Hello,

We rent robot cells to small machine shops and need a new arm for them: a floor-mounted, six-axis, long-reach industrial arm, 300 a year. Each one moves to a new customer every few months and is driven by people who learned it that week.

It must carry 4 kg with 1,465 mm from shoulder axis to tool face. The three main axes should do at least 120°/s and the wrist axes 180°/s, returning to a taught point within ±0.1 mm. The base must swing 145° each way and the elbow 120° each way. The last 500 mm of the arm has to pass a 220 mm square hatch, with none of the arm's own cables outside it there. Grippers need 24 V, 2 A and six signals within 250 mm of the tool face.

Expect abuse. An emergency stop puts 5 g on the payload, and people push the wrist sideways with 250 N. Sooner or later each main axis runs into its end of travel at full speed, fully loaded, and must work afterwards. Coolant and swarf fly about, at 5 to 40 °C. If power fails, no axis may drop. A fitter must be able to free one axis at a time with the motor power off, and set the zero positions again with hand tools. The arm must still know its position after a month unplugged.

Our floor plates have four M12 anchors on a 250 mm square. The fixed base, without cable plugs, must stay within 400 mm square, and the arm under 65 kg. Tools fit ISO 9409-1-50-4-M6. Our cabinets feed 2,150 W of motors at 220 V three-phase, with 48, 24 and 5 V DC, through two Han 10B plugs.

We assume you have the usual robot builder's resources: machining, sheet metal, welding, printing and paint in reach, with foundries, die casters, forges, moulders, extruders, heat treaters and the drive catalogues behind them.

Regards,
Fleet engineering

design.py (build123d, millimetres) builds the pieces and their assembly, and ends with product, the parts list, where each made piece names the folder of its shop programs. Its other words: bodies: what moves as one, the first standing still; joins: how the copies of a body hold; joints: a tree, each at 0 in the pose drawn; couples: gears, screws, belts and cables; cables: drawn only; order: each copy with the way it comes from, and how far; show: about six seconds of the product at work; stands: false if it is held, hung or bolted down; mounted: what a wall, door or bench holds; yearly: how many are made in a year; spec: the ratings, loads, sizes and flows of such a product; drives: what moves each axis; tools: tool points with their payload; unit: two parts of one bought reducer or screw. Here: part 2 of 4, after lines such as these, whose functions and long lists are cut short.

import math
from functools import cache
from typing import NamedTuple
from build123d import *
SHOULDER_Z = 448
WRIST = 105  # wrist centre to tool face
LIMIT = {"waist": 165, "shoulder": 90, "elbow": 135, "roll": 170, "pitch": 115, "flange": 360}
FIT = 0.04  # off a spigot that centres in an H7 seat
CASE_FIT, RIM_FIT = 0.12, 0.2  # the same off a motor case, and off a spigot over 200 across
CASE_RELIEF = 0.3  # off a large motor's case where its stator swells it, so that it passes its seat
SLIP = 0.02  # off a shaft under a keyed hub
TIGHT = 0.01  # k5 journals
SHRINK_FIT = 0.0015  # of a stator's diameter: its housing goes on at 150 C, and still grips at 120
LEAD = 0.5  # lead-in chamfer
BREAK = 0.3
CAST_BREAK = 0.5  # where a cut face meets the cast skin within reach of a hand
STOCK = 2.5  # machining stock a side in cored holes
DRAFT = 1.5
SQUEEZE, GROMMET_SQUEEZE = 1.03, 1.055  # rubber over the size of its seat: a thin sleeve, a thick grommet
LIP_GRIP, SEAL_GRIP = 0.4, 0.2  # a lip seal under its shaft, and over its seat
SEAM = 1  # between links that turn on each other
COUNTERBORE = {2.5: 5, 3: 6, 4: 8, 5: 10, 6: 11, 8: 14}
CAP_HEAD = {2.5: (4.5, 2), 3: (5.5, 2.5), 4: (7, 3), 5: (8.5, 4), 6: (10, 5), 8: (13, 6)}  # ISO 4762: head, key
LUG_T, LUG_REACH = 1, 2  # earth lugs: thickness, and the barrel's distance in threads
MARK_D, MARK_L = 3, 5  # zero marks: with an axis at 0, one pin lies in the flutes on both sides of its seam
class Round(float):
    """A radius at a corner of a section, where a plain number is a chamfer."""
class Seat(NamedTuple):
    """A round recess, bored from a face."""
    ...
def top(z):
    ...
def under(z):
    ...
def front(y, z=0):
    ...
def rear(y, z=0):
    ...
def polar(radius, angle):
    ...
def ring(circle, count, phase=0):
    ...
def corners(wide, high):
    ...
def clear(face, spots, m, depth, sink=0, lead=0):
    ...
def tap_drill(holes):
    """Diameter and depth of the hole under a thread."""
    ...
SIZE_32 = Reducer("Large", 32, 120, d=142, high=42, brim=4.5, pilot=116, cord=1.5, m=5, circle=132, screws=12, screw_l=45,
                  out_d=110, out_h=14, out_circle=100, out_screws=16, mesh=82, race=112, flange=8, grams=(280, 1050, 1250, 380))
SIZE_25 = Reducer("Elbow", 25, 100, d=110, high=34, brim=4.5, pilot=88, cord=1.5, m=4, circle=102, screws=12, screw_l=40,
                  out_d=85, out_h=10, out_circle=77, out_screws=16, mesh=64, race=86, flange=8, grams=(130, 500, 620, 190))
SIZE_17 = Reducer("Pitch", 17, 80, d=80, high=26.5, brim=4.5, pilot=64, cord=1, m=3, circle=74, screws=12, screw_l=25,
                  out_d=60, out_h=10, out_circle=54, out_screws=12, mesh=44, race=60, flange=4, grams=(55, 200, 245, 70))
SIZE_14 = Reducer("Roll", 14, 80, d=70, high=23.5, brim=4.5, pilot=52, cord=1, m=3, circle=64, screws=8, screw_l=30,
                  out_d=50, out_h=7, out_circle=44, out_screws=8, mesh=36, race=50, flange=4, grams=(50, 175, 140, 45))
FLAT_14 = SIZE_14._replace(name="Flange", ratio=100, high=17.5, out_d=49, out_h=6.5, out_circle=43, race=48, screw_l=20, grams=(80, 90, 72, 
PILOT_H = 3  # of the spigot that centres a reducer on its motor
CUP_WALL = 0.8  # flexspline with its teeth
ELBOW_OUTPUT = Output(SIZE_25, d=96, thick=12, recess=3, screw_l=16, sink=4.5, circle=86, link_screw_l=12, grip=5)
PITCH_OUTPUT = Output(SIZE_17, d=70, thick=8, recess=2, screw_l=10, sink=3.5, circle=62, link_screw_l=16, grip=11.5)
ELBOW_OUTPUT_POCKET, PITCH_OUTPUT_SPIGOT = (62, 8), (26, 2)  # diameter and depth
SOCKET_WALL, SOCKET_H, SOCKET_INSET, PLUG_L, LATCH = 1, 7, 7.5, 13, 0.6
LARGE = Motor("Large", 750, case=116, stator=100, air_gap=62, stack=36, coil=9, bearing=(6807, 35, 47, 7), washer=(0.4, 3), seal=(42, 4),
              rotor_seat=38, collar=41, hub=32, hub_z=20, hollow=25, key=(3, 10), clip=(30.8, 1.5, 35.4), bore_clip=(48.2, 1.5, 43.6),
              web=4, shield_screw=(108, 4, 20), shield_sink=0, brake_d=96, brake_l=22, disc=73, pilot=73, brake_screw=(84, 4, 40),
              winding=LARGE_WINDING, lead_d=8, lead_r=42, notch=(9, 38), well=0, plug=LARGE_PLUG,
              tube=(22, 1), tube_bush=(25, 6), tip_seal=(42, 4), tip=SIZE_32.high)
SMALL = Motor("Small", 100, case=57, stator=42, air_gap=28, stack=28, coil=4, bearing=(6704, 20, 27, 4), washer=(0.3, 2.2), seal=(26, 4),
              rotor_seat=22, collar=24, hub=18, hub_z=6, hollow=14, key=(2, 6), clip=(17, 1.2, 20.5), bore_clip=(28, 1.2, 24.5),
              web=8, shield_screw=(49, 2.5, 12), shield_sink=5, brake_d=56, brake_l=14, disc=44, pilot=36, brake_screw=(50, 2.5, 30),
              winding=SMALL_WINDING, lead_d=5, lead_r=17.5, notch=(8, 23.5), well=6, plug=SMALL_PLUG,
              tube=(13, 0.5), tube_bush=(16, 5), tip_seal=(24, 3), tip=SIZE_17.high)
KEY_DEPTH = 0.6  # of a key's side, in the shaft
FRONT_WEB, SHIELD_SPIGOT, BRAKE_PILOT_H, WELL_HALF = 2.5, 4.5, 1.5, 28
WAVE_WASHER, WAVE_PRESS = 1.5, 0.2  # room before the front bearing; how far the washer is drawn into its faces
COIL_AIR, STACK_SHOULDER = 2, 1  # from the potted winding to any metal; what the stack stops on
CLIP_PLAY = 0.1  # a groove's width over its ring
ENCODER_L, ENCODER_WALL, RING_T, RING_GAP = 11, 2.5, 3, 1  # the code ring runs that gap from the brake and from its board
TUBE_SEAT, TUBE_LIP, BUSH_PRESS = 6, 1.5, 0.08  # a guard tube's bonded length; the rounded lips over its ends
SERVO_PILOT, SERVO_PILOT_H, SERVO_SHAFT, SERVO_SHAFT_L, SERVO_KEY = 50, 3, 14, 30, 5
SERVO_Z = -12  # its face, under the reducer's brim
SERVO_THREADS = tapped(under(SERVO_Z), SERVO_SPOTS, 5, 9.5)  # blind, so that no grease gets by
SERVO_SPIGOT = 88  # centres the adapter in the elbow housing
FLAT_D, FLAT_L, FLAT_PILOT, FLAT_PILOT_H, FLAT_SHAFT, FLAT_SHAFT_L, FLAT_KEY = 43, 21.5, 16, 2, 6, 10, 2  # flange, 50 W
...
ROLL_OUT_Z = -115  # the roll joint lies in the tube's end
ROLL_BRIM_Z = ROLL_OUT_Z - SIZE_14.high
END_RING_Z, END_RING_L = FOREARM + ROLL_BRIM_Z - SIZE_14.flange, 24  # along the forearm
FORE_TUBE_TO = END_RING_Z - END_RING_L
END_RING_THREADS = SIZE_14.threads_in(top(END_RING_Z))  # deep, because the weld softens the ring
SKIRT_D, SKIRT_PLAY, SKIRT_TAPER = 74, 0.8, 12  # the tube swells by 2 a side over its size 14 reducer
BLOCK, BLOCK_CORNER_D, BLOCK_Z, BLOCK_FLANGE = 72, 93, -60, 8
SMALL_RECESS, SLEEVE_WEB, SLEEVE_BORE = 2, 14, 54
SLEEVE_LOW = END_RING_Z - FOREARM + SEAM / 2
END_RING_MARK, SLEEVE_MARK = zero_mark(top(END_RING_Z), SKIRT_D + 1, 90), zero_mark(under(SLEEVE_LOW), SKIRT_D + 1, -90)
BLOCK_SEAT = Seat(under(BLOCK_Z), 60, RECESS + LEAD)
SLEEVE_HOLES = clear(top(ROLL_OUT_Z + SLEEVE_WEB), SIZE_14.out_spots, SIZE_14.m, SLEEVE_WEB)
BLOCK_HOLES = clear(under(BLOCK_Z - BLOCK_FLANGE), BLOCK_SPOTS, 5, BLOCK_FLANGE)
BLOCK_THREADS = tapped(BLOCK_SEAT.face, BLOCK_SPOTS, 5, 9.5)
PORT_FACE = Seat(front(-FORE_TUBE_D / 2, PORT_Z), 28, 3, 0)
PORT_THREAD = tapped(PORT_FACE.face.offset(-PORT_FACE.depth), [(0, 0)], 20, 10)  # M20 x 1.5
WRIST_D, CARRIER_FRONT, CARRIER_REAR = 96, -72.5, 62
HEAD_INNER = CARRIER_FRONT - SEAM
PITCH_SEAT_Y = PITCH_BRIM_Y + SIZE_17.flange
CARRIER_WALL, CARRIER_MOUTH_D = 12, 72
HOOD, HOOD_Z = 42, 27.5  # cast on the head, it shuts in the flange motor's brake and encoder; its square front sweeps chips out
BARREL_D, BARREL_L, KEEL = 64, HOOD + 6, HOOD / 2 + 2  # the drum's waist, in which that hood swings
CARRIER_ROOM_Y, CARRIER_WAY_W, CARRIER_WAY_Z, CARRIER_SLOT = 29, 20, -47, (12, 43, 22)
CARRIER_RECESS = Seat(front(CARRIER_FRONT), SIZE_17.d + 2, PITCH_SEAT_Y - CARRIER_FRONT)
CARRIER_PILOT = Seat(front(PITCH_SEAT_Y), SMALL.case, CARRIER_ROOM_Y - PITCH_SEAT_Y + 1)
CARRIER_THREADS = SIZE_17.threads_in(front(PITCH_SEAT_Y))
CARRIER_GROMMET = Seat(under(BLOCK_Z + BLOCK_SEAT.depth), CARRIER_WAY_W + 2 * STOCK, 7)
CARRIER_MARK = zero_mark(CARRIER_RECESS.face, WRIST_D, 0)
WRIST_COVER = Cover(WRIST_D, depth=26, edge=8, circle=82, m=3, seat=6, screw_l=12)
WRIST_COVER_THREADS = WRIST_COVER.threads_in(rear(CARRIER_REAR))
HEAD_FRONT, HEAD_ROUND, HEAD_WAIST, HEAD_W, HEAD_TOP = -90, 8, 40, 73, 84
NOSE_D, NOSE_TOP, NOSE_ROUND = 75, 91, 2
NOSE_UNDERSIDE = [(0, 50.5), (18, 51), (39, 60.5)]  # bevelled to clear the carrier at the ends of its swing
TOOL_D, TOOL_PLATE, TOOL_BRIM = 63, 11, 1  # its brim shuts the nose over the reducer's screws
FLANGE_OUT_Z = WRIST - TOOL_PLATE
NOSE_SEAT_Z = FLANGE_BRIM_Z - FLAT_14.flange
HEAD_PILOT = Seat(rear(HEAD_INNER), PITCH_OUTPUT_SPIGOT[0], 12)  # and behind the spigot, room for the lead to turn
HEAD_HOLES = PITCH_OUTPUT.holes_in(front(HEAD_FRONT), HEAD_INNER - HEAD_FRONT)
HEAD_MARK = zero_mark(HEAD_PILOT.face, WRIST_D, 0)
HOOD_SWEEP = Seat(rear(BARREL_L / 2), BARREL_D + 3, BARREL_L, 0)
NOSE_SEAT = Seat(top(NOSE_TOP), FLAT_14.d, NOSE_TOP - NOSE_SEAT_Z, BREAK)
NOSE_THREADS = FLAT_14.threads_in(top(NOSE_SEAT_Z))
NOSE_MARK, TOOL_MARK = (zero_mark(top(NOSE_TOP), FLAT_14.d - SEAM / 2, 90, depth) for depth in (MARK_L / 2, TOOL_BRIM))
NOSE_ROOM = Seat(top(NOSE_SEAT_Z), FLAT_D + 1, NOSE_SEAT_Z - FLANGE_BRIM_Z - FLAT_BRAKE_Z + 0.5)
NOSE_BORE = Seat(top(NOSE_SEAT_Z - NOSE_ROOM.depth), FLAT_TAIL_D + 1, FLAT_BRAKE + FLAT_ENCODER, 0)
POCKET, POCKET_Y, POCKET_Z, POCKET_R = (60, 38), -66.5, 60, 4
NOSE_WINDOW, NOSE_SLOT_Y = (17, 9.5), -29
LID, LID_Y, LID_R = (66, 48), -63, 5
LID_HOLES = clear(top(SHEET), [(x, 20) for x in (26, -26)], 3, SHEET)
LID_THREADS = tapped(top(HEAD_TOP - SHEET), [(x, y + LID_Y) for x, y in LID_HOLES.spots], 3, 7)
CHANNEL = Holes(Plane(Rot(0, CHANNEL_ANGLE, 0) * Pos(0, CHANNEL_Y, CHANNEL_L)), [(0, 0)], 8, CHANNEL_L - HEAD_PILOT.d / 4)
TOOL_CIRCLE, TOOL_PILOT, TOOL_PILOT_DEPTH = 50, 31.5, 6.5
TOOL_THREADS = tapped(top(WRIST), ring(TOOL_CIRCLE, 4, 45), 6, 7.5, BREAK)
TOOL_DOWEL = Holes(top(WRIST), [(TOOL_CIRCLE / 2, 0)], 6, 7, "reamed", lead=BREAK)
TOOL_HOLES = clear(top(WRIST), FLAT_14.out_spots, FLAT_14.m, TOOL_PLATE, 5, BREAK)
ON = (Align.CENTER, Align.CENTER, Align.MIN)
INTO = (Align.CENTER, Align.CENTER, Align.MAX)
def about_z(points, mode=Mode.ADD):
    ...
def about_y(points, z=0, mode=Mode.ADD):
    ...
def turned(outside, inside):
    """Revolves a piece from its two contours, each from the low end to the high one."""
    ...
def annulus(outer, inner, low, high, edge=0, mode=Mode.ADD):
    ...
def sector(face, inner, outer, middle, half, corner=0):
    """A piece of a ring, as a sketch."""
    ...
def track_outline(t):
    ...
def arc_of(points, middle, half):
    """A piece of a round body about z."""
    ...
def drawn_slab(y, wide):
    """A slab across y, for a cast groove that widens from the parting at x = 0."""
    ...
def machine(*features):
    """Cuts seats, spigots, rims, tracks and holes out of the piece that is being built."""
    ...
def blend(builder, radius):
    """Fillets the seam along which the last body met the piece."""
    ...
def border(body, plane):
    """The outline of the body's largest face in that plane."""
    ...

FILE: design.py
# ---------------------------------------------------------------- castings: body, cored room, machined piece
@cache
def pedestal_body():
    width, reach, boss_top = PLATE_BOSS
    with BuildPart() as body:
        with BuildSketch(top(PAD_H)):
            RectangleRounded(FOOT, FOOT, 3)
        extrude(amount=FOOT_H - PAD_H, taper=DRAFT)
        with BuildSketch(under(PAD_H)):
            with Locations(*corners(FOOT - PAD, FOOT - PAD)):
                RectangleRounded(PAD, PAD, 3)
        extrude(amount=PAD_H, taper=DRAFT)
        about_z([(0, FOOT_H - 1), (FOOT - 3, FOOT_H - 1), (FOOT - 3, FOOT_H), (PEDESTAL_D, FOOT_H, Round(BLEND)), (PEDESTAL_TOP_D, PEDESTAL_H), (0, PEDESTAL_H)])
        with BuildSketch(top(FOOT_H)):
            with Locations((0, reach / 2)):
                RectangleRounded(width, reach, 8)
        extrude(amount=boss_top - FOOT_H, taper=1.1)
    return body.part


@cache
def pedestal_room():
    low, high, mouth = PEDESTAL_D - 2 * PEDESTAL_WALL, PEDESTAL_TOP_D - 2 * PEDESTAL_WALL, PEDESTAL_SEAT.d - 2 * STOCK
    with BuildPart() as room:
        about_z([(0, 0), (low, 0), (high, PEDESTAL_H - PEDESTAL_FLANGE, Round(5)), (mouth, PEDESTAL_H - PEDESTAL_FLANGE), (mouth, PEDESTAL_H), (0, PEDESTAL_H)])
        with BuildSketch(PLATE_FACE):
            RectangleRounded(PLATE_W + 2 * PLATE_PLAY, PLATE_H + 2 * PLATE_PLAY, PLATE_R + PLATE_PLAY)
        extrude(amount=10)
        with BuildSketch(PLATE_FACE):
            RectangleRounded(*WINDOW)
        extrude(amount=-FRAME_T)
        with BuildSketch(PLATE_FACE.offset(-FRAME_T)):
            RectangleRounded(FRAME_RELIEF, *WINDOW[1:])
        extrude(amount=-20)
        with BuildSketch(PLATE_FACE), Locations((0, sum(HAN_Y) / 2)):
            RectangleRounded(*HAN_RELIEF[:2], 4)
        extrude(amount=-HAN_RELIEF[2])
    return room.part


def make_pedestal():
    with BuildPart() as piece:
        add(pedestal_body())
        add(pedestal_room(), mode=Mode.SUBTRACT)
        machine(PEDESTAL_SEAT, PEDESTAL_THREADS, ANCHOR_HOLES, FOOT_DOWELS, FLOOR_THREADS, PLATE_THREADS)
    return piece.part


@cache
def waist_plate_body():
    spigot_z = RIM_SPIGOT.face.origin.Z
    with BuildPart() as body:
        with BuildSketch(top(PEDESTAL_H)) as rim:
            Circle(RIM_D / 2)
            for angle in EAR_ANGLES:
                with Locations(Rot(0, 0, angle)):
                    SlotCenterPoint((RIM_D / 4, 0), (EAR_CIRCLE / 2, 0), 2 * EAR_R)
            roots = [v for v in rim.vertices() if abs(math.hypot(v.X, v.Y) - RIM_D / 2) < 0.01 and abs(v.Y) > 1]
            fillet(roots, EAR_BLEND)
        extrude(amount=RIM_TOP - PEDESTAL_H, taper=DRAFT)
        fillet(body.faces().sort_by(Axis.Z)[-1].edges(), RIM_ROUND)
        about_z([(0, BOWL_Z), (BOWL_FOOT_D, BOWL_Z, Round(5)), (BOWL_TOP_D, spigot_z, Round(3)),
                 (RIM_SPIGOT.d + 2 * STOCK, spigot_z), (RIM_SPIGOT.d + 2 * STOCK + 1, PEDESTAL_H), (0, PEDESTAL_H)])
    return body.part


@cache
def waist_plate_room():
    pilot, recess, floor = BOWL_PILOT.d - 2 * STOCK, LEDGE_D - 2 * STOCK, BOWL_FACE.face.origin.Z
    with BuildPart() as room:
        about_z([(0, BOWL_Z), (BOWL_RELIEF_D, BOWL_Z), (pilot, BOWL_Z + 4), (pilot, floor), (BOWL_FLOOR_D, floor, Round(3)), (BOWL_MOUTH_D, LEDGE_Z),
                 (recess, LEDGE_Z, Round(3)), (recess, RIM_TOP), (0, RIM_TOP)])
        lug = sector(top(LEDGE_Z), BOWL_MOUTH_D / 2, LEDGE_D / 2, HUB_TRACK.middle + 180, LUG_HALF)
        extrude(lug, amount=LUG_TOP + STOCK - LEDGE_Z, dir=(0, 0, 1), mode=Mode.SUBTRACT)
    return room.part


def make_waist_plate():
    with BuildPart() as piece:
        add(waist_plate_body())
        add(waist_plate_room(), mode=Mode.SUBTRACT)
        chamfer(border(piece, under(PEDESTAL_H)).edges(), CAST_BREAK)
        machine(RIM_SPIGOT, RIM_RECESS, WEAR_SEAT, BOWL_FACE, BOWL_PILOT, BOWL_THREADS, RIM_HOLES, EAR_THREADS, RIM_MARK)
    return piece.part


def tube_bores(motor, z):
    """From a link's face on its reducer: the seats of tip seal and tube bush, and the start of the cable way."""
    seal_z, (bush_d, bush_l) = z + motor.tip_seal[1], motor.tube_bush
    return [(motor.tip_seal[0], seal_z), (bush_d, seal_z, BREAK), (bush_d, seal_z + bush_l), (motor.tube_way, seal_z + bush_l)]


def waist_hub_contours():
    foot, floor = WAIST_OUT_Z - RECESS, WAIST_OUT_Z + HUB_WEB
    outside = [(HUB_FOOT_D, foot, LEAD), (HUB_FOOT_D, foot + HUB_FOOT_H, Round(2)), (HUB_NECK_D, HUB_TOP - HUB_RIM, Round(2)), (HUB_RIM_D - RIM_FIT, HUB_TOP - HUB_RIM, 1), (HUB_RIM_D - RIM_FIT, HUB_TOP, 1)]
    inside = [(SIZE_32.out_d, foot, LEAD), (SIZE_32.out_d, WAIST_OUT_Z), (LARGE.tip_seal[0], WAIST_OUT_Z, BREAK), *tube_bores(LARGE, WAIST_OUT_Z),
              (LARGE.tube_way, floor, 1), (HUB_FLOOR_D, floor), (HUB_FLOOR_D, floor + STOCK), (HUB_MOUTH_D, HUB_TOP)]
    return outside, inside


def hub_boss(high):
    """The shelf that is cast inside the hub's mouth for the stop's track."""
    low, foot = HUB_TOP - HUB_BOSS_H, HUB_TOP - 2.5 * HUB_BOSS_H
    return arc_of([(HUB_BOSS_D, high), (HUB_BOSS_D, low, Round(3)), (HUB_MOUTH_D - 36, foot), (HUB_MOUTH_D + 4, HUB_TOP - 1), (HUB_MOUTH_D + 4, high)], HUB_TRACK.middle, HUB_TRACK.half + 6)


def make_waist_hub():
    with BuildPart() as piece:
        turned(*waist_hub_contours())
        add(hub_boss(HUB_TOP))
        machine(HUB_HOLES, HUB_THREADS, HUB_DOWEL, HUB_TRACK, HUB_SLOT)
    return piece.part


@cache
def turret_body():
    with BuildPart() as body:
        about_z([(0, TABLE_Z), (TABLE_D, TABLE_Z), (TABLE_D, TABLE_Z + TABLE_EDGE, Round(TABLE_ROUND)),
                 (COLUMN_D, TABLE_Z + TABLE_CROWN, Round(BLEND)), (COLUMN_D, SHOULDER_Z), (0, SHOULDER_Z)])
        with Locations(front(0, SHOULDER_Z)):
            Cylinder(DRUM_D / 2, 2 * DRUM_HALF, rotation=(0, 0, 90))
        blend(body, BLEND)
        with Locations(rear(0, SHOULDER_Z)):
            add(arc_of([(DRUM_D - 2, DRUM_HALF), (DRUM_D - 2, DRUM_HALF / 3), (DOG_BOSS_D, SHOULDER_SEAT_Y - 4, Round(BLEND)), (DOG_BOSS_D, DRUM_HALF)], DOG_AT, DOG_BOSS_HALF))
    return body.part


@cache
def turret_room():
    inner, wall_y = DRUM_D - 2 * CAST_WALL, SHOULDER_SEAT_Y - SEAT_WALL
    pilot, recess, seat_y = DRUM_PILOT.d - 2 * STOCK, DRUM_RECESS.d - 2 * STOCK, SHOULDER_SEAT_Y + STOCK
    with BuildPart() as room:
        with Locations(top(TABLE_Z)):
            Cylinder(COLUMN_D / 2 - CAST_WALL, SHOULDER_Z - TABLE_Z, align=ON)
        about_y([(0, wall_y), (DOG_BOSS_D - 8, wall_y, Round(3)), (DOG_BOSS_D - 8, DRUM_HALF), (0, DRUM_HALF)], SHOULDER_Z, Mode.SUBTRACT)
        about_y([(0, -DRUM_HALF), (DRUM_MOUTH_D, -DRUM_HALF), (DRUM_MOUTH_D, SEAT_WALL - DRUM_HALF), (inner, SEAT_WALL - DRUM_HALF, Round(3)),
                 (inner, wall_y), (pilot, wall_y), (pilot, seat_y), (recess, seat_y, Round(3)), (recess, DRUM_HALF), (0, DRUM_HALF)], SHOULDER_Z)
    return room.part


def make_turret():
    with BuildPart() as piece:
        add(turret_body())
        machine(DRUM_RECESS, DRUM_PILOT, DRUM_THREADS, DRUM_MARK, DOG_POCKET, DOG_THREADS, SHOULDER_COVER_THREADS)
        add(turret_room(), mode=Mode.SUBTRACT)
        about_z([(V_RING_SEAT - 2 * LEAD, TABLE_Z), (V_RING_SEAT, TABLE_Z + LEAD), (V_RING_SEAT, V_RING_Z), (V_RING_ROOM, V_RING_Z), (V_RING_ROOM, TABLE_Z)], Mode.SUBTRACT)
        machine(TABLE_SEAT, TABLE_TRACK, TABLE_SLOT, TABLE_DOWEL, HARNESS_HOLE, TABLE_HOLES, TABLE_MARK)
    return piece.part


def scallops(cover, height, wider=0):
    """The grooves that lead down to a cover's screws, as a sketch."""
    width = COUNTERBORE[cover.m] + 3 + 2 * wider
    with BuildSketch(top(height)) as grooves:
        with PolarLocations(cover.circle / 2 + width / 2, 4, cover.phase):
            SlotCenterToCenter(width, width)
    return grooves.sketch


def dome(cover, wall=0):
    lean = 2 * (cover.depth - wall) * math.tan(math.radians(DRAFT))
    d, depth = cover.d - 2 * wall, cover.depth - wall
    return [(0, 0), (d, 0), (d - lean, depth, Round(cover.edge - wall)), (0, depth)]


@cache
def cover_body(cover):
    with BuildPart() as body:
        about_z(dome(cover))
        extrude(scallops(cover, cover.seat + 1), amount=cover.depth, taper=-DRAFT, mode=Mode.SUBTRACT)
    return body.part


@cache
def cover_room(cover):
    with BuildPart() as room:
        about_z(dome(cover, cover.wall))
        extrude(scallops(cover, -1, cover.wall - LEAD), amount=cover.depth, taper=-DRAFT, mode=Mode.SUBTRACT)
    return room.part


NOTCH_FACE, NOTCH_DEPTH = front(-DRUM_D / 2, COVER_HARNESS_Z), 8


def notch(width):
    with BuildSketch(NOTCH_FACE) as outline:
        Circle(width / 2)
        Rectangle(width, COVER_HARNESS_Z, align=(Align.CENTER, Align.MAX))
    return outline.sketch


def make_cover(cover):
    with BuildPart() as piece:
        add(cover_body(cover))
        add(cover_room(cover), mode=Mode.SUBTRACT)
        machine(cover.holes)
    return piece.part


def notched_cover(width):
    with BuildPart() as piece:
        add(make_cover(SHOULDER_COVER))
        extrude(notch(width), amount=-NOTCH_DEPTH, mode=Mode.SUBTRACT)
    return piece.part


def make_shoulder_cover():
    return notched_cover(COVER_NOTCH)


def make_elbow_cover():
    return make_cover(ELBOW_COVER)


def make_wrist_cover():
    return make_cover(WRIST_COVER)


@cache
def upper_hub_body():
    with BuildPart() as body:
        about_y([(0, ARM_HUB_FRONT - 2 * BLEND), (DRUM_D, ARM_HUB_FRONT - 2 * BLEND), (DRUM_D, ARM_HUB_REAR, Round(ARM_HUB_ROUND)), (0, ARM_HUB_REAR)])
        Cylinder(UPPER_TUBE_D / 2, UPPER_TUBE_FROM + TUBE_SPIGOT, align=ON)
        blend(body, 8)
        split(bisect_by=rear(ARM_HUB_FRONT))
    return body.part


@cache
def upper_hub_rooms():
    """The room that opens into the tube, and the one round the reducer."""
    inner, web_y, wall_y = DRUM_D - 2 * CAST_WALL, ARM_HUB_OUT_Y + HUB_WEB + STOCK, ARM_HUB_REAR - ARM_HUB_BACK_WALL
    with BuildPart() as room:
        Cylinder(UPPER_BORE / 2, UPPER_TUBE_FROM + TUBE_SPIGOT, align=ON)
        about_y([(0, ARM_HUB_FRONT), (DRUM_D + 2, ARM_HUB_FRONT), (DRUM_D + 2, ARM_HUB_RING_Y, Round(4)), (0, ARM_HUB_RING_Y)], mode=Mode.SUBTRACT)
        about_y([(0, web_y), (ARM_HUB_RING_D, web_y, Round(4)), (ARM_HUB_RING_D, ARM_HUB_RING_Y, Round(4)), (inner, ARM_HUB_RING_Y, Round(4)),
                 (inner, wall_y, Round(ARM_HUB_ROUND - 8)), (ARM_HUB_MOUTH_D, wall_y), (ARM_HUB_MOUTH_D, ARM_HUB_REAR), (0, ARM_HUB_REAR)])
    skirt, pilot, floor_y, out_y = ARM_HUB_SKIRT.d - 2 * STOCK, ARM_HUB_PILOT.d - 2 * STOCK, ARM_HUB_FLOOR_Y - STOCK, ARM_HUB_OUT_Y - STOCK
    with BuildPart() as recess:
        about_y([(0, ARM_HUB_FRONT), (skirt, ARM_HUB_FRONT), (skirt, floor_y), (pilot, floor_y), (pilot, out_y, Round(3)), (0, out_y)])
        t = ARM_HUB_TRACK
        extrude(sector(front(floor_y), t.inner + STOCK, t.outer - STOCK, t.middle, t.half - STOCK, t.corner), amount=t.depth, dir=(0, 1, 0))
    return room.part, recess.part


def make_upper_hub():
    with BuildPart() as piece:
        add(upper_hub_body())
        add(upper_hub_rooms(), mode=Mode.SUBTRACT)
        machine(ARM_HUB_SKIRT, ARM_HUB_RIM, ARM_HUB_PILOT, ARM_HUB_TRACK, ARM_HUB_SEAL, ARM_HUB_BUSH, ARM_HUB_WAY, ARM_HUB_MARK, CAP_SEAT, ARM_HUB_HOLES, CAP_THREADS, ARM_HUB_SPIGOT)
    return piece.part


def conduit_boss(face, length):
    with Locations(face):
        Cylinder(CONDUIT_FLANGE_D / 2, length, align=INTO)


@cache
def upper_head_body():
    low, high, collar = HEAD_SPIGOT.face.origin.Z, COLLAR_SPIGOT.face.origin.Z, COLLAR_Z - COLLAR_T - 1
    with BuildPart() as body:
        about_z([(0, low), (UPPER_TUBE_D, low), (UPPER_TUBE_D, collar - 2, Round(2)), (ELBOW_D, collar), (ELBOW_D, high), (0, high)])
        conduit_boss(UPPER_BOSS, UPPER_TUBE_D / 2)
        blend(body, 2)
    return body.part


@cache
def upper_head_room():
    with BuildPart() as room:
        with Locations(HEAD_SPIGOT.face):
            Cylinder(UPPER_BORE / 2, COLLAR_SPIGOT.face.origin.Z - HEAD_SPIGOT.face.origin.Z, align=INTO)
    return room.part


def make_upper_head():
    with BuildPart() as piece:
        add(upper_head_body())
        add(upper_head_room(), mode=Mode.SUBTRACT)
        machine(HEAD_SPIGOT, COLLAR_SPIGOT, COLLAR_HOLES, COLLAR_DOWEL, UPPER_BOSS_WAY, UPPER_BOSS_THREADS)
    return piece.part


@cache
def elbow_housing_body():
    with BuildPart() as groove:
        extrude(sector(front(ELBOW_GROOVE_Y), ELBOW_D / 2 - ELBOW_BUFFER, ELBOW_D, 90, ELBOW_STOP.half), amount=ELBOW_GROOVE_W, both=True)
        add(drawn_slab(ELBOW_GROOVE_Y, ELBOW_GROOVE_W), mode=Mode.INTERSECT)
    with BuildPart() as body:
        with Locations(front(ELBOW_FRONT)):
            Cylinder(ELBOW_D / 2, ELBOW_REAR - ELBOW_FRONT, rotation=(0, 0, 90), align=INTO)
        about_z([(0, -NECK_L), (ELBOW_D, -NECK_L), (NECK_TOP_D, 0), (0, 0)])
        blend(body, 5)
        add(groove.part, mode=Mode.SUBTRACT)
    return body.part


@cache
def elbow_housing_room():
    pilot, inner, mouth = SERVO_SPIGOT - 2 * STOCK, ELBOW_D - 2 * CAST_WALL, NECK_SEAT.d - 2 * STOCK
    flange_y, wall_y = ELBOW_GROOVE_Y + ELBOW_GROOVE_W / 2 + 2, ELBOW_REAR - ELBOW_FLANGE
    with BuildPart() as room:
        about_y([(0, ELBOW_FRONT), (pilot, ELBOW_FRONT), (pilot, flange_y), (inner, flange_y + 8), (inner, wall_y, Round(4)),
                 (ELBOW_MOUTH_D, wall_y), (ELBOW_MOUTH_D, ELBOW_REAR), (0, ELBOW_REAR)])
        about_z([(0, -NECK_L), (mouth, -NECK_L), (mouth, 10 - NECK_L), (NECK_TOP_D - 10, 22 - NECK_L), (NECK_TOP_D - 12, 0), (0, 0)])
    return room.part


def make_elbow_housing():
    with BuildPart() as piece:
        add(elbow_housing_body())
        add(elbow_housing_room(), mode=Mode.SUBTRACT)
        machine(ELBOW_NOSE, ELBOW_PILOT, ELBOW_THREADS, ELBOW_MARK, ELBOW_COVER_THREADS, NECK_SEAT, NECK_THREADS, NECK_DOWEL)
    return piece.part


@cache
def forearm_hub_body():
    with BuildPart() as body:
        about_y([(0, FORE_HUB_FRONT), (ELBOW_D, FORE_HUB_FRONT, Round(FORE_HUB_ROUND)), (ELBOW_D, FORE_HUB_REAR + FORE_BLEND), (0, FORE_HUB_REAR + FORE_BLEND)])
        Cylinder(FORE_TUBE_D / 2, FORE_TUBE_FROM + TUBE_SPIGOT, align=ON)
        blend(body, FORE_BLEND)
        split(bisect_by=front(FORE_HUB_REAR))
        conduit_boss(FORE_BOSS, FORE_TUBE_D / 2)
        with Locations(FORE_PAD):
            Cylinder(FORE_PAD_D / 2, FORE_TUBE_D / 2, align=INTO)
            Box(FORE_PAD_D, ELBOW_DOG_Z / 2, FORE_TUBE_D / 2, align=(Align.CENTER, Align.MIN, Align.MAX))
    return body.part

@cache
def forearm_hub_rooms():
    """The room round the reducer, and the one that opens into the tube."""
    bore, floor_y, mouth_z = FORE_HUB_BORE.d - 2 * STOCK, FORE_HUB_PILOT.face.origin.Y + STOCK, FORE_TUBE_FROM + TUBE_SPIGOT
    with BuildPart() as cup:
        about_y([(0, floor_y), (bore, floor_y, Round(3)), (bore, FORE_HUB_REAR), (0, FORE_HUB_REAR)])
    with BuildPart() as socket:
        about_z([(0, FORE_ROOM_Z), (FORE_BORE, FORE_ROOM_Z, Round(6)), (FORE_BORE, mouth_z), (0, mouth_z)])
    return cup.part, socket.part


def make_forearm_hub():
    with BuildPart() as piece:
        add(forearm_hub_body())
        add(forearm_hub_rooms(), mode=Mode.SUBTRACT)
        chamfer(border(piece, FORE_HUB_BORE.face).edges(), CAST_BREAK)
        machine(FORE_HUB_BORE, FORE_HUB_PILOT, FORE_HUB_HOLES, FORE_HUB_MARK, FORE_HUB_SPIGOT, FORE_BOSS_RIM, FORE_BOSS_WAY, FORE_BOSS_THREADS, FORE_PAD_THREADS)
    return piece.part


@cache
def wrist_carrier_body():
    ridge = BLOCK / 2 * (1 + math.tan(math.radians(DRAFT)))  # the block's flanks draw from the parting line
    with BuildPart() as waist:
        add(drawn_slab(0, BARREL_L))
        with BuildSketch(front(0)):
            Circle(BARREL_D / 2)
            keel = -KEEL / math.sin(math.radians(LIMIT["pitch"]))  # the block's shoulders lie beside the hood at the ends of its swing
            x, z = polar(WRIST_D, 90 - LIMIT["pitch"])
            Polygon((0, keel), (-x, keel + z), (0, -2 * WRIST_D), (x, keel + z), align=None)
        extrude(amount=BARREL_L, both=True, mode=Mode.SUBTRACT)
    with BuildPart() as body:
        with Locations(front(CARRIER_FRONT)):
            Cylinder(WRIST_D / 2, CARRIER_REAR - CARRIER_FRONT, rotation=(0, 0, 90), align=INTO)
        with BuildSketch(top(BLOCK_Z)):
            a, b, c, d = corners(BLOCK, BLOCK)
            Polygon(a, (0, ridge), b, c, (0, -ridge), d, align=None)
            Circle(BLOCK_CORNER_D / 2, mode=Mode.INTERSECT)
        extrude(amount=-BLOCK_Z - WRIST_D / 4)
        add(waist.part, mode=Mode.SUBTRACT)
    return body.part


@cache
def wrist_carrier_room():
    recess, pilot, inner = CARRIER_RECESS.d - 2 * STOCK, CARRIER_PILOT.d - 2 * STOCK, WRIST_D - 2 * CAST_WALL
    seat_y, flange_y, (wide, long, high) = PITCH_SEAT_Y - STOCK, CARRIER_REAR - CARRIER_WALL, CARRIER_SLOT
    with BuildPart() as room:
        about_y([(0, CARRIER_FRONT), (recess, CARRIER_FRONT), (recess, seat_y, Round(3)), (pilot, seat_y), (pilot, CARRIER_ROOM_Y),
                 (inner, CARRIER_ROOM_Y, Round(4)), (inner, flange_y, Round(3)), (CARRIER_MOUTH_D, flange_y), (CARRIER_MOUTH_D, CARRIER_REAR), (0, CARRIER_REAR)])
        with Locations(top(BLOCK_Z)):
            Cylinder(CARRIER_WAY_W / 2, CARRIER_WAY_Z - BLOCK_Z, align=ON)
        with BuildSketch(top(CARRIER_WAY_Z)), Locations((0, -CARRIER_WAY_W / 2 - 1)):
            RectangleRounded(wide, long, 4, align=(Align.CENTER, Align.MIN))
        extrude(amount=high)
    return room.part


def make_wrist_carrier():
    with BuildPart() as piece:
        add(wrist_carrier_body())
        add(wrist_carrier_room(), mode=Mode.SUBTRACT)
        machine(CARRIER_RECESS, CARRIER_PILOT, CARRIER_THREADS, CARRIER_MARK, WRIST_COVER_THREADS, BLOCK_SEAT, CARRIER_GROMMET, BLOCK_THREADS)
    return piece.part


@cache
def wrist_head_body():
    (_, low), *flank = NOSE_UNDERSIDE
    with BuildPart() as body:
        with BuildSketch(front(HEAD_INNER)) as keyhole:
            Circle(WRIST_D / 2)
            Rectangle(HEAD_W, HEAD_TOP, align=(Align.CENTER, Align.MIN))
            fillet([v for v in keyhole.vertices() if 1 < v.Y < WRIST_D / 2], HEAD_WAIST)
        extrude(amount=HEAD_INNER - HEAD_FRONT)
        fillet(body.faces().sort_by(Axis.Y)[0].edges().sort_by(Axis.Z)[:-1], HEAD_ROUND)
        with Locations(top(HEAD_TOP)):
            Box(HEAD_W, -HEAD_INNER, HEAD_TOP - flank[-1][1], align=(Align.CENTER, Align.MAX, Align.MAX))
        fillet(body.faces().sort_by(Axis.Z)[-1].edges().sort_by(Axis.Y)[:-1], NOSE_ROUND)
        with BuildPart() as nose:
            about_z([(0, low), (NOSE_D, low), (NOSE_D, NOSE_TOP, Round(NOSE_ROUND)), (0, NOSE_TOP)])
            with Locations(top(low)):
                Box(HEAD_W, -HEAD_INNER, flank[-1][1] - low, align=(Align.CENTER, Align.MAX, Align.MIN))
            with BuildSketch(front(HEAD_INNER)):
                right = [*flank, (flank[-1][0], 0)]
                Polygon((0, low), *[(-x, z) for x, z in right], *right[::-1], align=None)
            extrude(amount=-2 * WRIST, mode=Mode.SUBTRACT)
        with BuildSketch(Plane.YZ), Locations((0, HOOD_Z)):
            RectangleRounded(HOOD + 1, POCKET_Z - HOOD_Z, 2, align=(Align.CENTER, Align.MIN))
        extrude(amount=HOOD / 2, both=True, taper=DRAFT)
    return body.part


@cache
def wrist_head_room():
    seat, seat_z, wide, high = NOSE_SEAT.d - 2 * STOCK, NOSE_SEAT_Z + STOCK, *NOSE_WINDOW
    bore, step_z, tail = NOSE_ROOM.d - 2 * STOCK, NOSE_BORE.face.origin.Z + STOCK, NOSE_BORE.d - 2 * STOCK
    with BuildPart() as room:
        about_z([(0, step_z - NOSE_BORE.depth), (tail, step_z - NOSE_BORE.depth, Round(3)), (tail, step_z), (bore, step_z, Round(2)), (bore, seat_z),
                 (seat, seat_z, Round(2)), (seat, NOSE_TOP), (0, NOSE_TOP)])
        with BuildSketch(top(POCKET_Z)), Locations((0, POCKET_Y)):
            RectangleRounded(*POCKET, POCKET_R)
        extrude(amount=HEAD_TOP - POCKET_Z)
        with Locations(top(POCKET_Z)):
            Box(wide, -POCKET_Y, high, align=(Align.CENTER, Align.MAX, Align.MIN))
            Box(wide, -NOSE_SLOT_Y, seat_z - POCKET_Z + 1, align=(Align.CENTER, Align.MAX, Align.MIN))
    return room.part


def make_wrist_head():
    with BuildPart() as piece:
        add(wrist_head_body())
        add(wrist_head_room(), mode=Mode.SUBTRACT)
        with BuildSketch(top(HEAD_TOP)), Locations((0, LID_Y)):
            RectangleRounded(*LID, LID_R)
        extrude(amount=-SHEET, mode=Mode.SUBTRACT)
        chamfer(piece.edges(Select.LAST).group_by(Axis.Z)[-1], BREAK)
        chamfer(border(piece, HEAD_PILOT.face).edges().filter_by(GeomType.CIRCLE), CAST_BREAK)
        machine(HEAD_PILOT, HEAD_HOLES, HEAD_MARK, HOOD_SWEEP, NOSE_SEAT, NOSE_ROOM, NOSE_BORE, NOSE_THREADS, NOSE_MARK, LID_THREADS, CHANNEL)
    return piece.part


# ---------------------------------------------------------------- turned pieces
def motor_housing_contours(motor, reducer):
    _, journal, seat, _ = motor.bearing
    case, pilot, step, lip, seal_z = motor.case - CASE_FIT, reducer.pilot - FIT, motor.stator - 2 * STACK_SHOULDER, journal + 3, PILOT_H - motor.seal[1]
    relief = motor.case - CASE_RELIEF
    tail = [(relief, motor.back, LEAD), (relief, motor.stack_z), (case, motor.stack_z + LEAD)] if motor is LARGE else [(case, motor.back, LEAD)]
    outside = [*tail, (case, -reducer.flange), (reducer.d, -reducer.flange, LEAD), (reducer.d, 0, LEAD), (pilot, 0), (pilot, PILOT_H, LEAD)]
    inside = [(motor.stator, motor.back, LEAD), (motor.stator, motor.stack_z), (step, motor.stack_z), (step, -motor.wall), (seat, -motor.wall, LEAD),
              (seat, -FRONT_WEB), (lip, -FRONT_WEB), (lip, seal_z), (motor.seal[0], seal_z), (motor.seal[0], PILOT_H, LEAD)]
    return outside, inside


def make_motor_housing(motor, reducer):
    with BuildPart() as piece:
        turned(*motor_housing_contours(motor, reducer))
        machine(reducer.flange_holes, motor.shield_threads)
    return piece.part


def make_large_motor_housing():
    return make_motor_housing(LARGE, SIZE_32)


def make_roll_motor_housing():
    return make_motor_housing(SMALL, SIZE_14)


def make_pitch_motor_housing():
    return make_motor_housing(SMALL, SIZE_17)


def end_shield_contours(motor):
    _, _, seat, width = motor.bearing
    rim, spigot, floor, recess_z = motor.case - LEAD, motor.stator - FIT, motor.bearing_z - width, motor.brake_z + BRAKE_PILOT_H
    outside = [(rim, motor.brake_z, BREAK), (rim, motor.back, BREAK), (spigot, motor.back), (spigot, motor.shield_z, LEAD)]
    inside = [(motor.pilot, motor.brake_z, BREAK), (motor.pilot, recess_z), (seat - 3, recess_z), (seat - 3, floor), (seat, floor), (seat, motor.shield_z, LEAD)]
    return outside, inside


def shield_groove(motor):
    """Diameter and both flanks of the groove for the ring that holds the rear bearing."""
    d, thickness, _ = motor.bore_clip
    return d, motor.bearing_z, motor.bearing_z + thickness + CLIP_PLAY / 2


def make_end_shield(motor):
    with BuildPart() as piece:
        turned(*end_shield_contours(motor))
        d, low, high = shield_groove(motor)
        annulus(d, motor.hollow, low, high, mode=Mode.SUBTRACT)
        if motor.well:
            machine(motor.well_track)
        machine(motor.shield_holes, motor.brake_threads, motor.earth_thread, motor.lead_hole)
    return piece.part


def make_large_end_shield():
    return make_end_shield(LARGE)


def make_small_end_shield():
    return make_end_shield(SMALL)


def rotor_shaft_contours(motor):
    hub, journal, seat = motor.hub - SLIP, motor.bearing[1] + TIGHT, motor.rotor_seat - FIT
    tail, tip, shoulder = motor.end + ENCODER_WALL + 1, motor.bush_z - 0.5, motor.bearing_z - motor.bearing[3] + BREAK
    outside = [(hub, tail, BREAK), (hub, shoulder), (journal, shoulder, BREAK), (journal, motor.bearing_z), (seat, motor.bearing_z, BREAK), (seat, motor.stack_z),
               (motor.collar, motor.stack_z, BREAK), (motor.collar, -motor.wall - 1, BREAK), (seat, -motor.wall - 1), (seat, -motor.wall, BREAK),  # touches the inner ring only
               (journal, -motor.wall), (journal, motor.hub_z, LEAD), (hub, motor.hub_z), (hub, tip, LEAD)]
    return outside, [(motor.hollow, tail, BREAK), (motor.hollow, tip, BREAK)]


def clip_grooves(motor):
    """Diameter and both flanks of the grooves over the wave generator and behind the code ring."""
    d, thickness, _ = motor.clip
    return (d, motor.hub_top, motor.hub_top + thickness + CLIP_PLAY), (d, motor.ring_z - thickness - CLIP_PLAY, motor.ring_z)


def key_face(motor):
    return Plane((motor.hub / 2 - KEY_DEPTH * motor.key[0], 0, 0), x_dir=(0, 0, 1), z_dir=(1, 0, 0))


def make_rotor_shaft(motor):
    with BuildPart() as piece:
        turned(*rotor_shaft_contours(motor))
        for groove in clip_grooves(motor):
            annulus(motor.collar, *groove, mode=Mode.SUBTRACT)
        with BuildSketch(key_face(motor)):
            with Locations(*[(z, 0) for z in motor.key_heights]):
                SlotOverall(motor.key[1], motor.key[0])
        extrude(amount=motor.key[0], mode=Mode.SUBTRACT)
    return piece.part


def make_large_rotor_shaft():
    return make_rotor_shaft(LARGE)


def make_small_rotor_shaft():
    return make_rotor_shaft(SMALL)


def make_tube(d, wall, low, high):
    with BuildPart() as piece:
        with BuildSketch(top(low)):
            Circle(d / 2)
            Circle(d / 2 - wall, mode=Mode.SUBTRACT)
        extrude(amount=high - low)
    return piece.part


def make_large_guard_tube():
    return make_tube(*LARGE.tube, *LARGE.tube_ends)


def make_small_guard_tube():
    return make_tube(*SMALL.tube, *SMALL.tube_ends)


def tube_bush_contours(motor):
    """It turns with the link round the guard tube's end; its rounded lip keeps the harness off the tube's edge."""
    d, length = motor.tube_bush[0] + BUSH_PRESS, motor.tube_bush[1]
    guide, lip_z = motor.tube[0] + 0.3, length - TUBE_LIP
    return [(d, 0, BREAK), (d, length, BREAK)], [(guide, 0, BREAK), (guide, lip_z), (motor.tube_bore, lip_z), (motor.tube_bore, length, Round(1))]


def make_tube_bush(motor):
    with BuildPart() as piece:
        turned(*tube_bush_contours(motor))
    return piece.part


def make_large_tube_bush():
    return make_tube_bush(LARGE)


def make_small_tube_bush():
    return make_tube_bush(SMALL)


def make_upper_tube():
    return make_tube(UPPER_TUBE_D, UPPER_TUBE_WALL, UPPER_TUBE_FROM, UPPER_TUBE_TO)


def make_forearm_tube():
    return make_tube(FORE_TUBE_D, FORE_TUBE_WALL, FORE_TUBE_FROM, FORE_TUBE_TO)


def elbow_adapter_contours():
    spigot, pilot, floor, way = SERVO_SPIGOT - FIT, SIZE_25.pilot - FIT, SERVO_Z + SERVO_PILOT_H + 1, SERVO_SHAFT + 16
    outside = [(spigot, SERVO_Z, LEAD), (spigot, -SIZE_25.flange), (SIZE_25.d, -SIZE_25.flange, LEAD), (SIZE_25.d, 0, LEAD), (pilot, 0), (pilot, PILOT_H, LEAD)]
    return outside, [(SERVO_PILOT, SERVO_Z, LEAD), (SERVO_PILOT, floor), (way, floor), (way, PILOT_H, LEAD)]


def make_elbow_adapter():
    with BuildPart() as piece:
        turned(*elbow_adapter_contours())
        machine(SIZE_25.flange_holes, SERVO_THREADS)
    return piece.part


def flange_adapter_contours():
    rim, pilot, low, recess = FLAT_14.d - FIT, FLAT_14.pilot - FIT, -FLAT_14.flange, FLAT_D + 1
    outside = [(rim, low, LEAD), (rim, 0, BREAK), (pilot, 0), (pilot, PILOT_H, LEAD)]
    return outside, [(recess, low, LEAD), (recess, FLAT_Z), (FLAT_PILOT, FLAT_Z, BREAK), (FLAT_PILOT, PILOT_H, BREAK)]


def make_flange_adapter():
    with BuildPart() as piece:
        turned(*flange_adapter_contours())
        machine(FLAT_14.flange_holes, FLAT_HOLES)
    return piece.part


def elbow_output_contours():
    o, (pocket, depth) = ELBOW_OUTPUT, ELBOW_OUTPUT_POCKET
    seat_z, face_z = o.reducer.high, o.face.origin.Z
    outside = [(o.d - FIT, seat_z - o.recess, LEAD), (o.d - FIT, face_z, LEAD)]
    return outside, [(o.reducer.out_d, seat_z - o.recess, LEAD), (o.reducer.out_d, seat_z), (0, seat_z), (0, face_z - depth), (pocket, face_z - depth), (pocket, face_z, LEAD)]


def make_elbow_output_flange():
    with BuildPart() as piece:
        turned(*elbow_output_contours())
        machine(ELBOW_OUTPUT.holes, ELBOW_OUTPUT.threads)
    return piece.part


def pitch_output_contours():
    o, (spigot, high) = PITCH_OUTPUT, PITCH_OUTPUT_SPIGOT
    seat_z, face_z = o.reducer.high, o.face.origin.Z
    outside = [(o.d, seat_z - o.recess, LEAD), (o.d, face_z, LEAD), (spigot - FIT, face_z), (spigot - FIT, face_z + high, LEAD)]
    return outside, [(o.reducer.out_d, seat_z - o.recess, BREAK), (o.reducer.out_d, seat_z), (SMALL.tip_seal[0], seat_z, BREAK), *tube_bores(SMALL, seat_z), (SMALL.tube_way, face_z + high, 1)]


def make_pitch_output_flange():
    with BuildPart() as piece:
        turned(*pitch_output_contours())
        machine(PITCH_OUTPUT.holes, PITCH_OUTPUT.threads)
    return piece.part


def end_ring_contours():
    low, relief, step = FORE_TUBE_TO - TUBE_SPIGOT, SMALL.case + 1, END_RING_Z - 14
    outside = [(FORE_SPIGOT_D, low, 1), (FORE_SPIGOT_D, FORE_TUBE_TO), (FORE_TUBE_D, FORE_TUBE_TO), (SKIRT_D, END_RING_Z - MARK_L), (SKIRT_D, END_RING_Z, BREAK)]
    return outside, [(relief, low, LEAD), (relief, step), (SMALL.case, step), (SMALL.case, END_RING_Z, LEAD)]


def make_end_ring():
    with BuildPart() as piece:
        turned(*end_ring_contours())
        machine(END_RING_THREADS, END_RING_MARK)
    return piece.part


def roll_sleeve_contours():
    high, flange_z, skirt, spigot = BLOCK_Z + RECESS, BLOCK_Z - BLOCK_FLANGE, SIZE_14.d + SKIRT_PLAY, BLOCK_SEAT.d - FIT
    mouth_z, web_z = ROLL_OUT_Z - SMALL_RECESS, ROLL_OUT_Z + SLEEVE_WEB
    outside = [(SKIRT_D, SLEEVE_LOW, BREAK), (SKIRT_D, ROLL_OUT_Z), (FORE_TUBE_D, ROLL_OUT_Z + SKIRT_TAPER), (FORE_TUBE_D, flange_z, Round(1)),
               (BLOCK_CORNER_D, flange_z, LEAD), (BLOCK_CORNER_D, BLOCK_Z, LEAD), (spigot, BLOCK_Z), (spigot, high, LEAD)]
    inside = [(skirt, SLEEVE_LOW, BREAK), (skirt, mouth_z), (SIZE_14.out_d, mouth_z, BREAK), (SIZE_14.out_d, ROLL_OUT_Z), (SMALL.tip_seal[0], ROLL_OUT_Z, BREAK),
              *tube_bores(SMALL, ROLL_BRIM_Z + SMALL.tip), (SMALL.tube_way, web_z, 1), (SLEEVE_BORE, web_z), (SLEEVE_BORE, high, LEAD)]
    return outside, inside


def make_roll_sleeve():
    with BuildPart() as piece:
        turned(*roll_sleeve_contours())
        with BuildSketch(top(BLOCK_Z)):
            Circle(BLOCK_CORNER_D)
            Rectangle(BLOCK, BLOCK, mode=Mode.SUBTRACT)
        extrude(amount=-BLOCK_FLANGE, mode=Mode.SUBTRACT)
        machine(SLEEVE_HOLES, SLEEVE_MARK, BLOCK_HOLES, PORT_FACE, PORT_THREAD)
    return piece.part


def tool_flange_contours():
    low, floor, brim = NOSE_TOP - TOOL_BRIM, WRIST - TOOL_PILOT_DEPTH, NOSE_SEAT.d - SEAM
    outside = [(brim, low, BREAK), (brim, NOSE_TOP, BREAK), (TOOL_D, NOSE_TOP), (TOOL_D, WRIST, LEAD)]
    return outside, [(FLAT_14.out_d, low, BREAK), (FLAT_14.out_d, FLANGE_OUT_Z), (0, FLANGE_OUT_Z), (0, floor), (TOOL_PILOT, floor), (TOOL_PILOT, WRIST, LEAD)]


def make_tool_flange():
    with BuildPart() as piece:
        turned(*tool_flange_contours())
        machine(TOOL_HOLES, TOOL_THREADS, TOOL_DOWEL, TOOL_MARK)
    return piece.part


def conduit_flange_contours():
    spigot, bore = CONDUIT_SPIGOT_D - 0.2, tap_drill(GLAND_THREAD)[0]
    outside = [(spigot, -CONDUIT_SPIGOT_H, LEAD), (spigot, 0), (CONDUIT_FLANGE_D, 0, BREAK), (CONDUIT_FLANGE_D, CONDUIT_FLANGE_T, 1)]
    return outside, [(bore, -CONDUIT_SPIGOT_H), (bore, CONDUIT_FLANGE_T)]


def make_conduit_flange():
    with BuildPart() as piece:
        turned(*conduit_flange_contours())
        machine(GLAND_THREAD, CONDUIT_HOLES)
    return piece.part


# ---------------------------------------------------------------- end stops
def waist_dog_outlines():
    """Of its tooth, and of tooth and body together."""
    tooth, body = (sector(WAIST_DOG.face, t.inner, t.outer, t.middle, t.half, 1) for t in (WAIST_TOOTH, WAIST_DOG))
    with BuildSketch(WAIST_DOG.face) as both:
        add([WAIST_DOG.face.to_local_coords(outline) for outline in (tooth, body)])
        fillet(both.vertices().sort_by_distance((*polar(WAIST_DOG.outer, WAIST_DOG.middle), 0))[:2], TOOTH_BLEND)
    return tooth, both.sketch


def make_waist_dog():
    tooth, both = waist_dog_outlines()
    with BuildPart() as piece:
        extrude(both, amount=WAIST_DOG.depth, dir=(0, 0, 1))
        extrude(tooth, amount=WAIST_TOOTH.depth, dir=(0, 0, -1))
    return piece.part


def make_shoulder_dog():
    with BuildPart() as piece:
        for t in (DOG_FOOT, DOG_TOOTH):
            extrude(track_outline(t), amount=t.depth, dir=(0, 0, -1))
        machine(*DOG_RELIEFS, DOG_HOLES)
    return piece.part


def make_elbow_dog():
    """Its tooth points along +y, at the elbow's axis."""
    tip, root = (polar(r, ELBOW_STOP.dog) for r in (ELBOW_D / 2 - ELBOW_BUFFER + ELBOW_DOG_PLAY, ELBOW_D / 2 + ELBOW_DOG_PLAY))
    flank = [(tip[1], ELBOW_DOG_Z - tip[0]), (root[1], ELBOW_DOG_Z - root[0]), (ELBOW_DOG_D / 2, ELBOW_DOG_D / 3), (ELBOW_DOG_D / 2, -ELBOW_DOG_D / 2)]
    with BuildPart() as piece:
        with BuildSketch() as outline:
            Polygon(*flank[::-1], *[(-x, y) for x, y in flank], align=None)
            fillet(outline.vertices().group_by(Axis.Y)[0], ELBOW_DOG_D / 3)
            fillet([v for v in outline.vertices() if v.Y > 0], 2)
        extrude(amount=ELBOW_DOG_T)
        machine(ELBOW_DOG_HOLES)
    return piece.part


def make_strip_buffer(stop, corner):
    """A strip with rounded ends, bent to the outer wall of its track."""
    wide, high = stop.strip
    with BuildPart() as piece:
        extrude(sector(top(-high / 2), stop.r - wide / 2, stop.r + wide / 2, stop.span / 2, stop.span / 2, corner), amount=high, dir=(0, 0, 1))
    return piece.part


# ---------------------------------------------------------------- flat pieces
def make_waist_wear_ring():
    return make_ring(WEAR_SEAT.d - 2 * RIM_FIT, LEDGE_D, WEAR_SEAT.depth)


def make_nose_lid():
    with BuildPart() as piece:
        with BuildSketch():
            RectangleRounded(LID[0] - SEAM, LID[1] - SEAM, LID_R)
        extrude(amount=SHEET)
        machine(LID_HOLES)
    return piece.part


def make_hub_cap():
    with BuildPart() as piece:
        Cylinder(CAP_D / 2, SHEET, align=ON)
        machine(CAP_HOLES)
    return piece.part


def make_floor_plate():
    with BuildPart() as piece:
        with BuildSketch(under(PAD_H)):
            Circle(FLOOR_D / 2)
            RectangleRounded(FLOOR_SPAN, FLOOR_ARM, 5)
            RectangleRounded(FLOOR_ARM, FLOOR_SPAN, 5)
        extrude(amount=SHEET)
        machine(FLOOR_HOLES, CLAMP_HOLES)
    return piece.part


def make_connector_plate():
    with BuildPart() as piece:
        with BuildSketch():
            RectangleRounded(PLATE_W, PLATE_H, PLATE_R)
            with Locations(*[(0, y) for y in HAN_Y]):
                RectangleRounded(*HAN_CUTOUT, 2, mode=Mode.SUBTRACT)
        extrude(amount=PLATE_T)
        machine(PLATE_HOLES, BUTTON_HOLES, HAN_THREADS, SPACER_THREADS, PLATE_EARTH_THREAD)
    return piece.part


def make_service_board():
    with BuildPart() as piece:
        with BuildSketch():
            Rectangle(BOARD_W, BOARD_H)
            with Locations(*BOARD_SPOTS):
                Circle(BOARD_HOLE / 2, mode=Mode.SUBTRACT)
        extrude(amount=BOARD_T)
        machine(CELL_HOLES, BUTTON_PIN_HOLES)
    return piece.part


# ---------------------------------------------------------------- bought: reducers
def keyed_bore(d, key, low, high):
    """A hub's bore with its keyway toward +x."""
    with BuildSketch(top(low)) as bore:
        Circle(d / 2)
        Rectangle(d / 2 + (1 - KEY_DEPTH) * key + 0.2, key, align=(Align.MIN, Align.CENTER))
    extrude(bore.sketch, amount=high - low, mode=Mode.SUBTRACT)


def raceway(reducer, play=0):
    """The V in which the crossed rollers run."""
    middle, half = (reducer.brim + 1 + reducer.ring_top) / 2, min((reducer.ring_top - reducer.brim) / 4, 4)
    d = reducer.race + play
    return [(d, middle - half), (d + 2 * half, middle), (d, middle + half)]


def make_flexspline(r):
    cup, skin = r.mesh - 0.1, r.brim - CUP_WALL
    with BuildPart() as piece:
        about_z([(r.d - FIT, 0, BREAK), (r.d - FIT, r.brim), (cup, r.brim), (cup, r.high - 2), (cup - 2 * CUP_WALL, r.high - 2), (cup - 2 * CUP_WALL, skin),
                 (r.pilot, skin), (r.pilot, 0, 0.2)])
        annulus(r.o_ring + 2.7 * r.cord, r.o_ring, 0, 0.8 * r.cord, mode=Mode.SUBTRACT)
        machine(r.clamp_holes)
    return piece.part


def make_roller_ring(r):
    with BuildPart() as piece:
        turned([(r.d - FIT, r.brim), (r.d - FIT, r.ring_top, LEAD)], [(r.race, r.brim), *raceway(r), (r.race, r.ring_top)])
        machine(r.clamp_holes)
    return piece.part


def make_circular_spline(r):
    """With the inner ring of the crossed roller bearing."""
    low, teeth_z, rim, race = r.brim + 1, r.high - r.out_h, r.out_d - SLIP, r.race - 0.06
    with BuildPart() as piece:
        turned([(race, low), *raceway(r, -0.06), (race, teeth_z), (rim, teeth_z), (rim, r.high, LEAD)],
               [(r.mesh + 3, low), (r.mesh + 3, teeth_z - 2), (r.mesh, teeth_z - 2), (r.mesh, r.high)])
        machine(r.out_holes)
    return piece.part


def wave_cam(r, hub_d, hub_z, hub_top):
    """The cam with its thin ball bearing, drawn round."""
    d, high, low = r.mesh - 2 * CUP_WALL - 0.2, r.high - 2, r.high - 2 - r.out_h
    about_z([(0, hub_z), (hub_d, hub_z), (hub_d, low), (d, low, BREAK), (d, high, BREAK), (0.75 * d, high), (0.75 * d, hub_top), (0, hub_top)])
    annulus(0.93 * d, 0.83 * d, high - 1, high, mode=Mode.SUBTRACT)


def make_hollow_wave_generator(r, motor):
    with BuildPart() as piece:
        wave_cam(r, motor.hub + 2 * motor.key[0] + 3, motor.hub_z, motor.hub_top)
        keyed_bore(motor.hub, motor.key[0], motor.hub_z, motor.hub_top)
        machine(Seat(under(motor.hub_z), motor.hub, 1, BREAK))
    return piece.part


def make_solid_wave_generator(r, shaft, key, end_thread):
    tip = end_thread.face.origin.Z
    with BuildPart() as piece:
        d, high, low = r.mesh - 2 * CUP_WALL - 0.2, r.high - 2, r.high - 2 - r.out_h
        hub_z, web_z = PILOT_H + 1, max(low + 2, tip + HUB_END)
        wave_cam(r, shaft + 2 * key + 3, hub_z, web_z)
        keyed_bore(shaft, key, hub_z, tip)
        machine(Seat(top(high), 2 * end_thread.d + 1, high - tip - HUB_END, 0), clear(top(tip + HUB_END), end_thread.spots, end_thread.d, HUB_END))
    return piece.part


def make_o_ring(bore, cord):
    with BuildPart() as piece:
        Torus((bore + cord) / 2, cord / 2)
    return piece.part

# ---------------------------------------------------------------- bought: motor parts
def make_stator(m):
    low, d = m.stack_z - m.stack, m.stator * (1 + SHRINK_FIT)
    with BuildPart() as piece:
        about_z([(m.air_gap, low), (d, low, LEAD), (d, m.stack_z, LEAD), (m.air_gap, m.stack_z)])
        with Locations(top(low)), PolarLocations(m.air_gap / 2, 12):
            Box(m.air_gap / 15, m.air_gap / 25, m.stack, align=ON, mode=Mode.SUBTRACT)
        for z in (low - m.coil, m.stack_z):
            annulus(m.stator - 2 * (STACK_SHOULDER + COIL_AIR), m.air_gap * 1.08, z, z + m.coil, Round(m.coil / 4))
    return piece.part


def make_rotor(m):
    low, d = m.stack_z - m.stack, m.air_gap - 1.2
    with BuildPart() as piece:
        annulus(d, m.rotor_seat, low, m.stack_z, LEAD)
        with Locations(top(low)), PolarLocations(d / 2, 10):  # gaps between the magnets
            Box(d / 10, d / 20, m.stack, align=ON, mode=Mode.SUBTRACT)
    return piece.part


def make_ring(outer, inner, high, edge=0):
    with BuildPart() as piece:
        annulus(outer, inner, 0, high, edge)
    return piece.part


def ball_track(m, play=0):
    """The line between a ball bearing's rings; the balls count as a bead on the inner one."""
    _, bore, d, width = m.bearing
    land, crown, half = bore + 0.32 * (d - bore) + play, bore + 0.76 * (d - bore) + play, width / 4 + play / 2
    return [(land, 0), (land, width / 2 - half), (crown, width / 2 - half, Round(width / 5)), (crown, width / 2 + half, Round(width / 5)), (land, width / 2 + half), (land, width)]


def make_inner_ring(m):
    _, bore, _, width = m.bearing
    with BuildPart() as piece:
        turned(ball_track(m), [(bore, 0, BREAK), (bore, width, BREAK)])
    return piece.part


def make_outer_ring(m):
    _, _, d, width = m.bearing
    with BuildPart() as piece:
        turned([(d, 0, BREAK), (d, width, BREAK)], ball_track(m, FIT))
    return piece.part


def make_lip_seal(shaft, d, width):
    """Its open side, on z = 0, faces the grease."""
    shaft, d = shaft - LIP_GRIP, d + SEAL_GRIP
    with BuildPart() as piece:
        about_z([(d, 0, LEAD), (d, width, LEAD), (shaft + 1, width), (shaft, width / 2), (shaft, 0.5), (shaft + 1.6, 0.5), (shaft + 2.2, width - 1), (d - 2, width - 1), (d - 2, 0)])
    return piece.part


def make_v_ring():
    """As fitted, stretched by 9% from its free bore of 198: its back on z = 0, its lip pressed toward -z."""
    d, outer, lip_z = V_RING_SEAT - LIP_GRIP, V_RING_SEAT + 2 * V_RING_H, -V_RING_FITTED - LIP_GRIP / 2
    with BuildPart() as piece:
        about_z([(d, 0), (outer - 4, 0), (outer, -V_RING_BODY), (d + 3, -V_RING_BODY), (d + 3, -V_RING_BODY - 1), (outer + 1, lip_z + 1), (outer, lip_z), (d, -V_RING_BODY - 2)])
    return piece.part


def make_wave_washer(m):
    """Three waves, which press on the outer ring."""
    swing, count = (WAVE_WASHER + WAVE_PRESS - m.washer[0]) / 2, 24
    with BuildPart() as piece:
        with BuildLine() as rims:
            for d in (m.bearing[2] - 0.5, m.bearing[2] - 4):
                Spline(*[(x, y, swing * (1 + math.cos(6 * math.pi * k / count)) - WAVE_PRESS / 2) for k, (x, y) in enumerate(ring(d, count))], periodic=True)
        extrude(Face.make_surface_from_curves(*rims.edges()), amount=m.washer[0], dir=(0, 0, 1))
    return piece.part


def make_earth_lug(m):
    """A ring terminal whose barrel is bent up beside the screw's head."""
    with BuildPart() as piece:
        with BuildSketch():
            Circle(CAP_HEAD[m][0] / 2)
            SlotCenterPoint((LUG_REACH * m / 2, 0), (LUG_REACH * m, 0), 0.9 * m)
            Circle(m / 2 + 0.1, mode=Mode.SUBTRACT)
        extrude(amount=LUG_T)
        with Locations((LUG_REACH * m, 0, LUG_T)):
            Cylinder(0.4 * m, m, align=ON)
    return piece.part


def make_key(m):
    side, length = m.key
    with BuildPart() as piece:
        with BuildSketch():
            SlotOverall(length - SLIP, side - SLIP)
        extrude(amount=side)
    return piece.part


def make_circlip(groove, thickness, free_edge):
    """A flat-wire ring, for a shaft or a bore."""
    inner, outer = sorted((groove, free_edge))
    with BuildPart() as piece:
        annulus(outer, inner, 0, thickness)
        Box(outer, groove / 8, thickness, align=(Align.MAX, Align.CENTER, Align.MIN), mode=Mode.SUBTRACT)
    return piece.part


def make_lead_bush(m):
    with BuildPart() as piece, Locations((0, m.lead_r)):
        add(make_ring(SQUEEZE * m.lead_d, m.leads[0] + 0.1, m.lead_hole.depth, 0.2))
    return piece.part


def plug_outline(plug, play):
    """One corner is cut off, as the key."""
    wide, high = plug.wide - 2 * SOCKET_WALL - play, plug.high - 2 * SOCKET_WALL - play
    with BuildSketch() as outline:
        Rectangle(wide, high)
        chamfer(outline.vertices().sort_by_distance((wide, -high, 0))[0], 1.5)
    return outline.sketch


@cache
def make_socket(plug, back=SOCKET_WALL):
    """Its floor lies on z = 0 and its catch toward +y. Without its contacts"""
    with BuildPart() as piece:
        with Locations((0, 0, -back)):
            Box(plug.wide, plug.high, SOCKET_H + back, align=ON)
        extrude(plug_outline(plug, 0), amount=SOCKET_H, mode=Mode.SUBTRACT)
        with BuildSketch(Plane.YZ), Locations((plug.high / 2, SOCKET_H / 2)):
            Polygon((0, 0), (LATCH, 0), (LATCH, 0.5), (0, 2.5), align=None)
        extrude(amount=1.5, both=True)
    return piece.part
